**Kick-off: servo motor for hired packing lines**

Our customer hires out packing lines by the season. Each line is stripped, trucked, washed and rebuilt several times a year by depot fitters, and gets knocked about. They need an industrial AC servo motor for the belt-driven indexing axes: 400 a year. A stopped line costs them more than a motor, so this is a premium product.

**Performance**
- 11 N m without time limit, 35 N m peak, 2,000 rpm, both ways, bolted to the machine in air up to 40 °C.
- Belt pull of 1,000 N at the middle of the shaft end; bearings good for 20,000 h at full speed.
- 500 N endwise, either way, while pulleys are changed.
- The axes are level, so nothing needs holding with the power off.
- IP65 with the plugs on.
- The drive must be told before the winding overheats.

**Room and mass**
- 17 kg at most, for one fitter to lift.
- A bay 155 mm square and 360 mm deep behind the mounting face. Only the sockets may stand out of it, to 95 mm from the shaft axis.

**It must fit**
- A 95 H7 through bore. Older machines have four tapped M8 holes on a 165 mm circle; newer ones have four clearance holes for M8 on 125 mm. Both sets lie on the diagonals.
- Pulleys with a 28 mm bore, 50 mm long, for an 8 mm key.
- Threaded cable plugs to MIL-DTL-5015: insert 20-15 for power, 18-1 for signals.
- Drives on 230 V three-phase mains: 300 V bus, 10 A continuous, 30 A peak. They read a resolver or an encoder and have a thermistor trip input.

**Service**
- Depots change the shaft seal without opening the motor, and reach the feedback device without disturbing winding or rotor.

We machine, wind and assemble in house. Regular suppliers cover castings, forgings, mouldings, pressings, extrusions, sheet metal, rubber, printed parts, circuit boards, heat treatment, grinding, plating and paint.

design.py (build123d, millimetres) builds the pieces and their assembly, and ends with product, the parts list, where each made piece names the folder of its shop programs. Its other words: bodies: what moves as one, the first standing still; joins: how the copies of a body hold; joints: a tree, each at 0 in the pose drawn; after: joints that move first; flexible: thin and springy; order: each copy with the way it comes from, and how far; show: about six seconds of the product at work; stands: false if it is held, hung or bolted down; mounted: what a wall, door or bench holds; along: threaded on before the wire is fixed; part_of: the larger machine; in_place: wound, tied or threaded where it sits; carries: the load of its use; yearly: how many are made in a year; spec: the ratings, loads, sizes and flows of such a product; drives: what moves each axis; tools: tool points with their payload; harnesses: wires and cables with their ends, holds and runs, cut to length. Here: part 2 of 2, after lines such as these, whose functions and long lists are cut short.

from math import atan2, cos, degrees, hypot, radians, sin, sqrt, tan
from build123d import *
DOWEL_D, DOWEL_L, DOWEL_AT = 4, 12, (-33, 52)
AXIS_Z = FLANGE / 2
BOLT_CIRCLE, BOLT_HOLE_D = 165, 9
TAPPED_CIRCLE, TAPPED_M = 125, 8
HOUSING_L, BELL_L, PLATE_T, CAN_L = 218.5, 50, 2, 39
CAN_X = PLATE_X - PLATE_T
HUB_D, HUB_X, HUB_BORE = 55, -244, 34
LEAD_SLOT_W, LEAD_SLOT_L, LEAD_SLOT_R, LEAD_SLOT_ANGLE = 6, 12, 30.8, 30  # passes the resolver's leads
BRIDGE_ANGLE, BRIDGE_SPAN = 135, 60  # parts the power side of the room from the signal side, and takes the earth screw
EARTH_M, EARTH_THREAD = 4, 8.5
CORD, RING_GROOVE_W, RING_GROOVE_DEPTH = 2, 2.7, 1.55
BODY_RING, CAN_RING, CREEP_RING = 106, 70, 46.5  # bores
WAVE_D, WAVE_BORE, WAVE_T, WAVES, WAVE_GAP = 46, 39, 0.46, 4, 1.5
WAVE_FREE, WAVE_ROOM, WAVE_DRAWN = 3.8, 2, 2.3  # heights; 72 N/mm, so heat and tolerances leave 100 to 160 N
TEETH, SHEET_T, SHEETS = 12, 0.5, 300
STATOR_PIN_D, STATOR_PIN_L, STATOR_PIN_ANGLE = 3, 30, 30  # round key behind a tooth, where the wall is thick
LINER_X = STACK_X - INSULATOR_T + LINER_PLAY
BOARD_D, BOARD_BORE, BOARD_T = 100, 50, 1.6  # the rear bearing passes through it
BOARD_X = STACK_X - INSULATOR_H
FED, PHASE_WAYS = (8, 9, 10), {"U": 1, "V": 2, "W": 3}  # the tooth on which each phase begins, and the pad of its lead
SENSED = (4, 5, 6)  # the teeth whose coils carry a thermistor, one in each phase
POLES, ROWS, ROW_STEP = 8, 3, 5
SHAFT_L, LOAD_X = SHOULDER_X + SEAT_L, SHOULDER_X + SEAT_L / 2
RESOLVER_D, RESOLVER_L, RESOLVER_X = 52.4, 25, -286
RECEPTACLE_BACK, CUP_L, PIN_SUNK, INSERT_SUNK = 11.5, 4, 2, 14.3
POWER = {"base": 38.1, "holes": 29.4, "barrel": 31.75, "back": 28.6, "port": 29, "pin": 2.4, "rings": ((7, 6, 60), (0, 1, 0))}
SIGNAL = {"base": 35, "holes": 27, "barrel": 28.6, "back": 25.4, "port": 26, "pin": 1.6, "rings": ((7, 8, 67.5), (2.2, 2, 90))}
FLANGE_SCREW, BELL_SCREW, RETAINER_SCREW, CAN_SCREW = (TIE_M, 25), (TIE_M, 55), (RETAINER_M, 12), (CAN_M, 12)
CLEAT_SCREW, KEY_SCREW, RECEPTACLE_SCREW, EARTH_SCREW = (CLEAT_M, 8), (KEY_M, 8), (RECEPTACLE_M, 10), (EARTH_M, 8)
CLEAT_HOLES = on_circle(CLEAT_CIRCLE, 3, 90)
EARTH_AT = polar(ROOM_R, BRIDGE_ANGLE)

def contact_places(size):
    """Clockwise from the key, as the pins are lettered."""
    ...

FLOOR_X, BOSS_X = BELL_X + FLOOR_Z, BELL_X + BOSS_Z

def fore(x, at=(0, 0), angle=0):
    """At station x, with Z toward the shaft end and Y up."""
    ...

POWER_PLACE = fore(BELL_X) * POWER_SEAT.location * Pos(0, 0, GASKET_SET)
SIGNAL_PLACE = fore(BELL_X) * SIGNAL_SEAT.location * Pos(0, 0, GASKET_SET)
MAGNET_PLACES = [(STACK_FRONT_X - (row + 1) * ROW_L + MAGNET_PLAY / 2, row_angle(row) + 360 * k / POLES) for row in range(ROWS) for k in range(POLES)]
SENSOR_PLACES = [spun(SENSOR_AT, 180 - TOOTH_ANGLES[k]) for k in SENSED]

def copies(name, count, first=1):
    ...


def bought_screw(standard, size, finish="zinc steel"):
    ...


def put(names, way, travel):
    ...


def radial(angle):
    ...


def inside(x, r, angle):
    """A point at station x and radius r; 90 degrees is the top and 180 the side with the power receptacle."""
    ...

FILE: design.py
def solder_cups(copy, place, size, used):
    """The harness end at the back of a receptacle, whose pins are lettered from the key onward."""
    depth = -RECEPTACLE_BACK - CUP_L
    cups = {letter: list((place * Pos(*at, depth)).position) for letter, at in zip("ABCDEFGHIJ", contact_places(size))}
    return {"on": copy, "by": "solder", "at": list((place * Pos(0, 0, depth)).position), "out": list(-Plane(place).z_dir),
            "pins": {letter: cups[letter] for letter in used}}


def bead_leads(k):
    """The harness end at the back of a thermistor."""
    x, y = SENSOR_PLACES[k]
    return {"on": BEADS[k], "by": "lead", "at": list(fore(LINER_X, (x, y)).position), "out": REAR, "row": radial(degrees(atan2(y, x))), "pitch": 1.2}


FRONT, REAR, ABOVE, BELOW, NEAR = (1, 0, 0), (-1, 0, 0), (0, 0, 1), (0, 0, -1), (0, -1, 0)
STATOR_SHEETS, ROTOR_SHEETS = copies("Stator lamination", SHEETS), copies("Rotor lamination", SHEETS)
COILS, LINERS, WEDGES = (copies(name, TEETH) for name in ("Coil", "Slot liner", "Slot wedge"))
MAGNETS, BEADS = copies("Magnet", POLES * ROWS), copies("Thermistor", len(SENSED))
POWER_PINS, SIGNAL_PINS = copies("Power pin", len(contact_places(POWER))), copies("Signal pin", len(contact_places(SIGNAL)))
POWER_UNIT = "circular box receptacle MS3102E20-15P, 7 solder pins, 23 A 500 V"
SIGNAL_UNIT = "circular box receptacle MS3102E18-1P, 10 solder pins, 13 A"
RESOLVER_UNIT = "frameless brushless resolver, size 21, one speed, 7 V 5 kHz"
FRONT_BEARING_UNIT = "ball bearing 6206-2RS C3 30x62x16, seals and grease for 150 C"
BLACK, OLIVE = "#262824 paint", "#5c5a2c paint"
RATED_NM, PEAK_NM, RATED_RPM, RATED_AMPS, SIDE_LOAD = 11, 35, 2000, 8.3, 1000  # hot, bolted to a machine, in air of 40 C
RESOLVER_LEADS = {"A": ("R1", "red"), "B": ("R2", "white"), "C": ("S1", "brown"), "D": ("S3", "black"), "E": ("S2", "yellow"), "F": ("S4", "blue")}

product = {
    "name": "AC servo motor",
    "yearly": 400,
    "pieces": {
        "Housing": {"folder": "housing", "material": "aluminium 6063-T6", "finish": BLACK},
        "Flange": {"folder": "flange", "material": "aluminium 6061-T6", "finish": "aluminium"},  # bright face; its edges and back are painted black
        "Rear bell": {"folder": "rear_bell", "material": "aluminium 6061-T6", "finish": BLACK},
        "Rear plate": {"folder": "rear_plate", "material": "aluminium 5052-H32", "finish": "#ecdc50 paint"},
        "Feedback can": {"folder": "feedback_can", "material": "aluminium 6061-T6", "finish": BLACK},
        "Bearing insert": {"folder": "bearing_insert", "material": "steel C45", "finish": "steel"},
        "Bearing retainer": {"folder": "bearing_retainer", "material": "structural steel S355", "finish": "zinc steel"},
        "Stator lamination": {"folder": "stator_lamination", "material": "electrical steel M400-50A", "finish": "steel"},
        "Slot liner": {"folder": "slot_liner", "material": "PET", "finish": "#efe8d2 plastic"},  # the grade is NMN laminate, aramid paper on both faces of the film, class H (180 C)
        "Slot wedge": {"folder": "slot_wedge", "material": "PET", "finish": "#efe8d2 plastic"},  # the same laminate
        "End insulator": {"folder": "end_insulator", "material": "PPS-GF40", "finish": "#c9b48a plastic"},
        "Coil": {"folder": "coil", "material": "copper", "finish": "copper"},  # enamelled wire for 200 C, needle wound on its tooth
        "Connection board": {"folder": "connection_board", "material": "FR4", "finish": "green plastic"},
        "Shaft": {"folder": "shaft", "material": "steel C45", "finish": "steel"},
        "Rotor lamination": {"folder": "rotor_lamination", "material": "electrical steel M400-50A", "finish": "steel"},
        "Balance plate": {"folder": "balance_plate", "material": "brass C360", "finish": "brass"},
        "Magnet": {"bought": "NdFeB N38UH arc magnet 20x4x49.5", "material": "NdFeB", "finish": "nickel", "grams": 24},
        "Rotor band": {"bought": "glass banding tape with epoxy, 0.3 thick", "material": "glass fibre", "finish": "#c8c08c plastic", "grams": 16},
        "Thermistor": {"bought": "triple PTC thermistor DIN 44082, 150 C, sleeved beads and leads with reinforced insulation, 4 kV", "finish": "blue plastic", "grams": 0.3},
        "Key": {"bought": "parallel key DIN 6885 C 8x7x40", "material": "steel C45", "finish": "steel", "grams": 16},
        "Key screw": bought_screw("ISO7045", KEY_SCREW),
        "Front inner ring": {"bought": FRONT_BEARING_UNIT, "material": "bearing steel 100Cr6", "finish": "steel", "grams": 60},
        "Front outer ring": {"bought": FRONT_BEARING_UNIT, "material": "bearing steel 100Cr6", "finish": "steel", "grams": 140},
        "Rear inner ring": {"bought": "BEARING 6204"},  # 2RS C3, seals and grease as in front
        "Rear outer ring": {"bought": "BEARING 6204"},
        "Circlip": {"bought": "circlip DIN 471 30x1.5", "material": "spring steel", "finish": "blackened steel", "grams": 3, "flexible": True},
        "Wave washer": {"bought": f"wave spring washer {WAVE_BORE}x{WAVE_D}x{WAVE_T} for bearing preload, {WAVE_FREE} free, 130 N at {WAVE_ROOM}",
                        "material": "spring steel", "finish": "blackened steel", "grams": 2, "flexible": True},
        "Shaft seal": {"bought": "radial shaft seal 30x37x4 FKM", "material": "rubber FKM", "finish": "black rubber", "grams": 2},
        "Body O-ring": {"bought": f"ORING {BODY_RING}x{CORD}", "material": "rubber FKM"},
        "Can O-ring": {"bought": f"ORING {CAN_RING}x{CORD}", "material": "rubber FKM"},
        "Bearing O-ring": {"bought": f"ORING {CREEP_RING}x{CORD}", "material": "rubber FKM"},
        "Resolver stator": {"bought": RESOLVER_UNIT, "finish": "stainless steel", "grams": 190},
        "Resolver rotor": {"bought": RESOLVER_UNIT, "finish": "steel", "grams": 90},
        "Resolver washer": {"bought": "ISO7089 M12"},
        "Resolver nut": {"bought": "ISO4035 M12x1"},  # sold as DIN 439 B
        "Resolver cleat": {"bought": "synchro mounting cleat 10x2 for M3", "material": "stainless steel 303", "finish": "stainless steel", "grams": 1},
        "Cleat screw": bought_screw("ISO4762", CLEAT_SCREW),
        "Power receptacle": {"bought": POWER_UNIT, "finish": OLIVE, "inside": "#33321c paint", "grams": 35},
        "Power pin": {"bought": POWER_UNIT, "material": "brass C360", "finish": "silver", "grams": 1.4},
        "Power gasket": {"bought": "flange gasket for shell 20", "material": "silicone", "finish": "black rubber", "grams": 1},
        "Signal receptacle": {"bought": SIGNAL_UNIT, "finish": OLIVE, "inside": "#33321c paint", "grams": 29},
        "Signal pin": {"bought": SIGNAL_UNIT, "material": "brass C360", "finish": "silver", "grams": 0.6},
        "Signal gasket": {"bought": "flange gasket for shell 18", "material": "silicone", "finish": "black rubber", "grams": 1},
        "Receptacle screw": bought_screw("ISO7045", RECEPTACLE_SCREW, "#8e8a5e paint"),
        "Flange screw": bought_screw("ISO4762", FLANGE_SCREW),
        "Bell screw": bought_screw("ISO4762", BELL_SCREW),
        "Retainer screw": bought_screw("ISO4762", RETAINER_SCREW),
        "Can screw": bought_screw("ISO4762", CAN_SCREW),
        "Earth screw": bought_screw("ISO7045", EARTH_SCREW),
        "Earth washer": {"bought": f"DIN137 M{EARTH_M}"},
        "Dowel": {"bought": f"ISO2338 {DOWEL_D}x{DOWEL_L}"},
        "Stator pin": {"bought": f"ISO2338 {STATOR_PIN_D}x{STATOR_PIN_L}"},
        "Warning sticker": {"bought": "self-adhesive polyester triangle 21", "material": "PET", "finish": "#ece22c plastic", "grams": 0.1},
        "Label": {"bought": "self-adhesive polyester label 25x41", "material": "PET", "finish": "#f9a81a plastic", "grams": 0.3},
    },
    "bodies": {
        "frame": ["Housing-1"],
        "rotor": ["Shaft-1", *ROTOR_SHEETS, "Balance plate-1", "Balance plate-2", *MAGNETS, "Rotor band-1", "Key-1", "Key screw-1", "Front inner ring-1",
                  "Rear inner ring-1", "Circlip-1", "Resolver rotor-1", "Resolver washer-1", "Resolver nut-1"],
    },
    "joins": [
        *[[sheet, "Housing-1", "press"] for sheet in STATOR_SHEETS],  # shrunk in with the housing at 170 C
        ["Stator pin-1", STATOR_SHEETS[round(STATOR_PIN_L / 2 // SHEET_T)], "glue"],  # epoxy, on all sheets along it
        *[[a, b, "glue"] for stack in (STATOR_SHEETS, ROTOR_SHEETS) for a, b in zip(stack, stack[1:])],  # bonding varnish
        *[[piece, STATOR_SHEETS[0], "glue"] for piece in LINERS + ["End insulator-1"]],  # impregnating resin
        *[[wedge, liner, "glue"] for wedge, liner in zip(WEDGES, LINERS)],
        ["End insulator-2", STATOR_SHEETS[-1], "glue"],
        *[[coil, "End insulator-1", "linked"] for coil in COILS],  # wound over both insulators and set in resin
        *[[coil, "Connection board-1", "solder"] for coil in COILS],
        *[[bead, COILS[k], "glue"] for bead, k in zip(BEADS, SENSED)],
        *[[piece, "Shaft-1", "press"] for piece in ROTOR_SHEETS + ["Balance plate-1", "Balance plate-2", "Front inner ring-1", "Rear inner ring-1"]],
        *[[magnet, ROTOR_SHEETS[k // POLES * SHEETS // ROWS], "glue"] for k, magnet in enumerate(MAGNETS)],  # on all sheets of its row, of which the first is named
        *[["Rotor band-1", magnet, "glue"] for magnet in MAGNETS],
        ["Bearing insert-1", "Flange-1", "press"],  # shrunk in
        ["Shaft seal-1", "Flange-1", "press"],
        ["Bearing O-ring-1", "Rear outer ring-1", "press"],  # the rubber stops the ring turning, and lets it slide
        *[[dowel, "Housing-1", "press"] for dowel in copies("Dowel", 2)],
        *[[pin, "Power receptacle-1", "press"] for pin in POWER_PINS],
        *[[pin, "Signal receptacle-1", "press"] for pin in SIGNAL_PINS],
        # Every thread but the earth screw's takes locking compound; only those that turn are listed
        ["Resolver nut-1", "Shaft-1", "glue"],
        ["Key screw-1", "Shaft-1", "glue"],
        ["Warning sticker-1", "Housing-1", "glue"],
        ["Label-1", "Housing-1", "glue"],
    ],
    "joints": [{"name": "shaft", "type": "hinge", "on": "frame", "moves": "rotor", "at": [0, 0, AXIS_Z], "axis": FRONT}],
    "drives": [{"joint": "shaft", "by": [COILS[0], MAGNETS[POLES]], "rated": RATED_NM, "peak": PEAK_NM, "speed": RATED_RPM * 6, "brake": False}],
    "tools": [{"on": "Shaft-1", "at": [LOAD_X, 0, AXIS_Z], "payload_kg": SIDE_LOAD / 10}],  # a belt's pull, given as a mass
    "order": [
        {"put": ["Housing-1"]},
        {"group": "stator", "steps": [
            {"put": STATOR_SHEETS[:1]},
            *[put(sheet, REAR, 2) for sheet in STATOR_SHEETS[1:]],
            put(LINERS, REAR, 160),
            put("End insulator-1", FRONT, 10),
            put("End insulator-2", REAR, 10),
            {"put": COILS, "in_place": "wound"},
            put(WEDGES, FRONT, 170),
            put(BEADS, REAR, 30),
            put("Connection board-1", REAR, 10),
            put("Stator pin-1", radial(STATOR_PIN_ANGLE), 10),
        ]},
        put("@stator", REAR, 200),
        put("Dowel-1", FRONT, 10),
        put("Dowel-2", REAR, 10),
        {"group": "rotor", "steps": [
            {"put": ["Shaft-1"]},
            put("Balance plate-1", REAR, 280),
            {"group": "core", "steps": [{"put": ROTOR_SHEETS[:1]}, *[put(sheet, REAR, 2) for sheet in ROTOR_SHEETS[1:]]]},
            put("@core", REAR, 275),
            put("Balance plate-2", REAR, 125),
            *[put(magnet, radial(angle), 10) for magnet, (_, angle) in zip(MAGNETS, MAGNET_PLACES)],
            {"put": ["Rotor band-1"], "in_place": "wound"},
            put("Bearing retainer-1", FRONT, 95),
            put(["Front inner ring-1", "Front outer ring-1"], FRONT, 90),
            put("Circlip-1", FRONT, 75),
            put(["Rear inner ring-1", "Rear outer ring-1"], REAR, 80),
            {"group": "flange", "steps": [
                {"put": ["Flange-1"]},
                put("Bearing insert-1", REAR, 25),
                put("Body O-ring-1", REAR, 15),
            ]},
            put("@flange", FRONT, 90),
            put(copies("Retainer screw", 4), REAR, 20),
        ]},
        put("@rotor", FRONT, 320),
        put(copies("Flange screw", 4), FRONT, 40),
        {"group": "bell", "steps": [
            {"put": ["Rear bell-1"]},
            put("Wave washer-1", FRONT, 45),
            put("Bearing O-ring-1", FRONT, 35),
            put("Body O-ring-2", FRONT, 15),
            put("Earth washer-1", FRONT, 60),
            put("Earth screw-1", FRONT, 60),
        ]},
        put("@bell", REAR, 100),  # it waits 45 off, on the tail of the shaft, while the stator's leads are led out through its ports
        put(copies("Bell screw", 4), REAR, 70),
        put("Resolver rotor-1", REAR, 40),
        put("Resolver washer-1", REAR, 15),
        put("Resolver nut-1", REAR, 15),
        put("Resolver stator-1", REAR, 40),
        *[put(cleat, radial(degrees(atan2(y, x))), 15) for cleat, (x, y) in zip(copies("Resolver cleat", 3), CLEAT_HOLES)],
        put(copies("Cleat screw", 3), REAR, 30),  # tightened once the resolver is turned to the winding's zero
        put("Power gasket-1", NEAR, 20),
        put(["Power receptacle-1", *POWER_PINS], NEAR, 30),  # each receptacle is soldered outside its port, and the slack goes into the wiring room
        put(copies("Receptacle screw", 4), NEAR, 30),
        put("Signal gasket-1", ABOVE, 20),
        put(["Signal receptacle-1", *SIGNAL_PINS], ABOVE, 30),
        put(copies("Receptacle screw", 4, 5), ABOVE, 30),
        put("Rear plate-1", REAR, 45),
        put("Can O-ring-1", REAR, 40),
        put("Feedback can-1", REAR, 45),
        put(copies("Can screw", 4), REAR, 50),
        put("Shaft seal-1", FRONT, 65),  # greased, over a sleeve
        put("Key-1", BELOW, 10),
        put("Key screw-1", BELOW, 15),
        put("Warning sticker-1", ABOVE, 15),
        put("Label-1", NEAR, 15),
    ],
    # The drive and the stop circuit stand in a cabinet; every rail ends at a receptacle.
    # Motor: 3 x 0 to 210 V from the drive's 300 V bus, 8.3 A, 27 A for 3 s; power pins A, B, C, AWG16, to the board's pads J1.
    # Earth: power pin D, AWG16, to its own screw in the bell. Pins E to G are spare, as no brake is fitted.
    # Resolver: 7 V 5 kHz 50 mA from the drive on signal pins A, B; cosine back on C, D and sine on E, F, by its own six leads.
    # Thermistors: 2.5 V 2 mA from the drive's trip input on signal pins G, H, to the pads J2, and from J3 and J4 through the three beads.
    "harnesses": [
        {"name": "Phase leads", "after": "Connection board-1",
         "ends": {"board": {"board": "Connection board-1", "ref": "J1", "out": REAR},
                  "power": solder_cups("Power receptacle-1", POWER_PLACE, POWER, "ABC")},
         "holds": {"anchor": {"by": "glue", "on": "Connection board-1", "at": inside(BOARD_X - BOARD_T - 2.5, 39.5, 235), "along": radial(325)}},  # silicone
         "runs": [{"via": ["board", 52, inside(-237, 37, 278), inside(-229, 39, 255), "anchor",
                           120, inside(-233, 40, 208), inside(-244, 40, 224), inside(-255, 40, 240), inside(-266, 37, 220), "power"],
                   "cover": "ties"}],  # glass lacing cord
         "wires": [[phase, f"power.{pin}", f"board.{way}", f"AWG16 {colour} PTFE 600 V", RATED_AMPS]
                   for (phase, way), pin, colour in zip(PHASE_WAYS.items(), "ABC", ("red", "white", "black"))]},
        {"name": "Earth lead", "after": "Earth screw-1",
         "ends": {"lug": {"on": "Earth screw-1", "by": "ring M4", "at": list(fore(HUB_X, EARTH_AT).position), "out": radial(BRIDGE_ANGLE + 105), "row": FRONT},
                  "power": solder_cups("Power receptacle-1", POWER_PLACE, POWER, "D")},
         "runs": [["lug", 80, inside(-234, 38, 172), inside(-240, 42, 186), inside(-252, 36, 173), inside(-265, 32, 178), "power"]],
         "wires": [["PE", "lug.1", "power.D", "AWG16 green-yellow PTFE 600 V"]]},
        {"name": "Signal leads", "after": "Connection board-1",
         "ends": {"signal": solder_cups("Signal receptacle-1", SIGNAL_PLACE, SIGNAL, [*RESOLVER_LEADS, "G", "H"]),
                  "board": {"board": "Connection board-1", "ref": "J2", "out": REAR},
                  "resolver": {"on": "Resolver stator-1", "by": "lead", "at": inside(RESOLVER_X - RESOLVER_L, 23, 135), "out": REAR, "row": radial(225), "pitch": 1,
                               "after": "Cleat screw-1"}},
         "holds": {"floor": {"by": "glue", "on": "Rear bell-1", "at": inside(FLOOR_X + 2, 43, 55), "along": radial(-35), "after": "Cleat screw-1"},
                   "slot": {"by": "glue", "on": "Rear bell-1", "at": inside(BOSS_X + 2, LEAD_SLOT_R + 1, LEAD_SLOT_ANGLE), "along": REAR,
                            "after": "Cleat screw-1"},
                   "flank": {"by": "tape", "on": "Resolver stator-1", "at": inside(-306, RESOLVER_D / 2 + 1.4, 105), "along": radial(15),
                             "after": "Cleat screw-1"}},  # glass tape round the body
         "runs": [["signal", 75, inside(-252, 33, 90), inside(-242, 38, 78), inside(-255, 39, 72), "floor"],
                  {"via": ["floor", 52, inside(-264, 35, 33), inside(FLOOR_X - 2, LEAD_SLOT_R, LEAD_SLOT_ANGLE), "slot", 54, inside(-311, 31, 55), "flank",
                           24, inside(-314, 29, 128), "resolver"], "cover": "twisted"},
                  {"via": ["floor", 115, inside(-266, 44, 10), inside(-264, 42, -40), inside(-256, 36, -48), "board"], "cover": "sleeve"}],
         "wires": [*[[net, f"signal.{pin}", f"resolver.{k}", f"AWG28 {colour} PTFE", 0.05] for k, (pin, (net, colour)) in enumerate(RESOLVER_LEADS.items(), 1)],
                   *[[f"PTC{k}", f"signal.{pin}", f"board.{k}", "AWG26 black PTFE 600 V", 0.01] for k, pin in enumerate("GH", 1)]]},
        {"name": "Thermistor leads", "after": "Thermistor-1",  # they lie under the board, and are set in the winding's resin
         "ends": {"in": {"board": "Connection board-1", "ref": "J3", "out": FRONT}, "out": {"board": "Connection board-1", "ref": "J4", "out": FRONT},
                  **{name: bead_leads(k) for k, name in enumerate("abc")}},
         "runs": [["in", 29, inside(-217, 32, 96), inside(-217.5, 38, 90), "a"], ["a", 38, inside(-217.5, 38, 66), inside(-217.5, 38, 52), "b"],
                  ["b", 38, inside(-217.5, 38, 36), inside(-217.5, 38, 22), "c"], ["c", 29, inside(-217.5, 38, 4), inside(-217, 31, 12), "out"]],
         "wires": [[net, start, end, "AWG26 black PTFE 600 V", 0.01]
                   for net, start, end in (("PTC1", "in.1", "a.1"), ("PTC_AB", "a.2", "b.1"), ("PTC_BC", "b.2", "c.2"), ("PTC2", "c.1", "out.1"))]},
    ],
    "show": [
        {"move": {"shaft": -90}, "seconds": 0.6},
        {"move": {"shaft": -180}, "seconds": 0.6},
        {"move": {"shaft": -270}, "seconds": 0.6},
        {"move": {"shaft": -1260}, "seconds": 2.4, "steady": True},
        {"move": {"shaft": 0}, "seconds": 2},
    ],
    "carries": [{"on": ["Shaft-1"], "newtons": SIDE_LOAD}],
    "stands": False,
    "mounted": ["Flange-1"],
    "part_of": "machine axis",
    "spec": {
        "grams": 15000,
        "size": [SHAFT_L - CAN_X + CAN_L, None, None],
        "volts": 230, "watts": 2300, "ip": 65,  # the drive's mains, the power at the shaft, and with both plugs on
        "mates": [["Flange-1", f"PCD {circle}"] for circle in (BOLT_CIRCLE, TAPPED_CIRCLE)],
        "loads": [{"joint": "shaft", "newton_metres": PEAK_NM}, {"on": "Shaft-1", "newtons": SIDE_LOAD, "way": BELOW, "at": [LOAD_X, 0, AXIS_Z]}],
    },
}
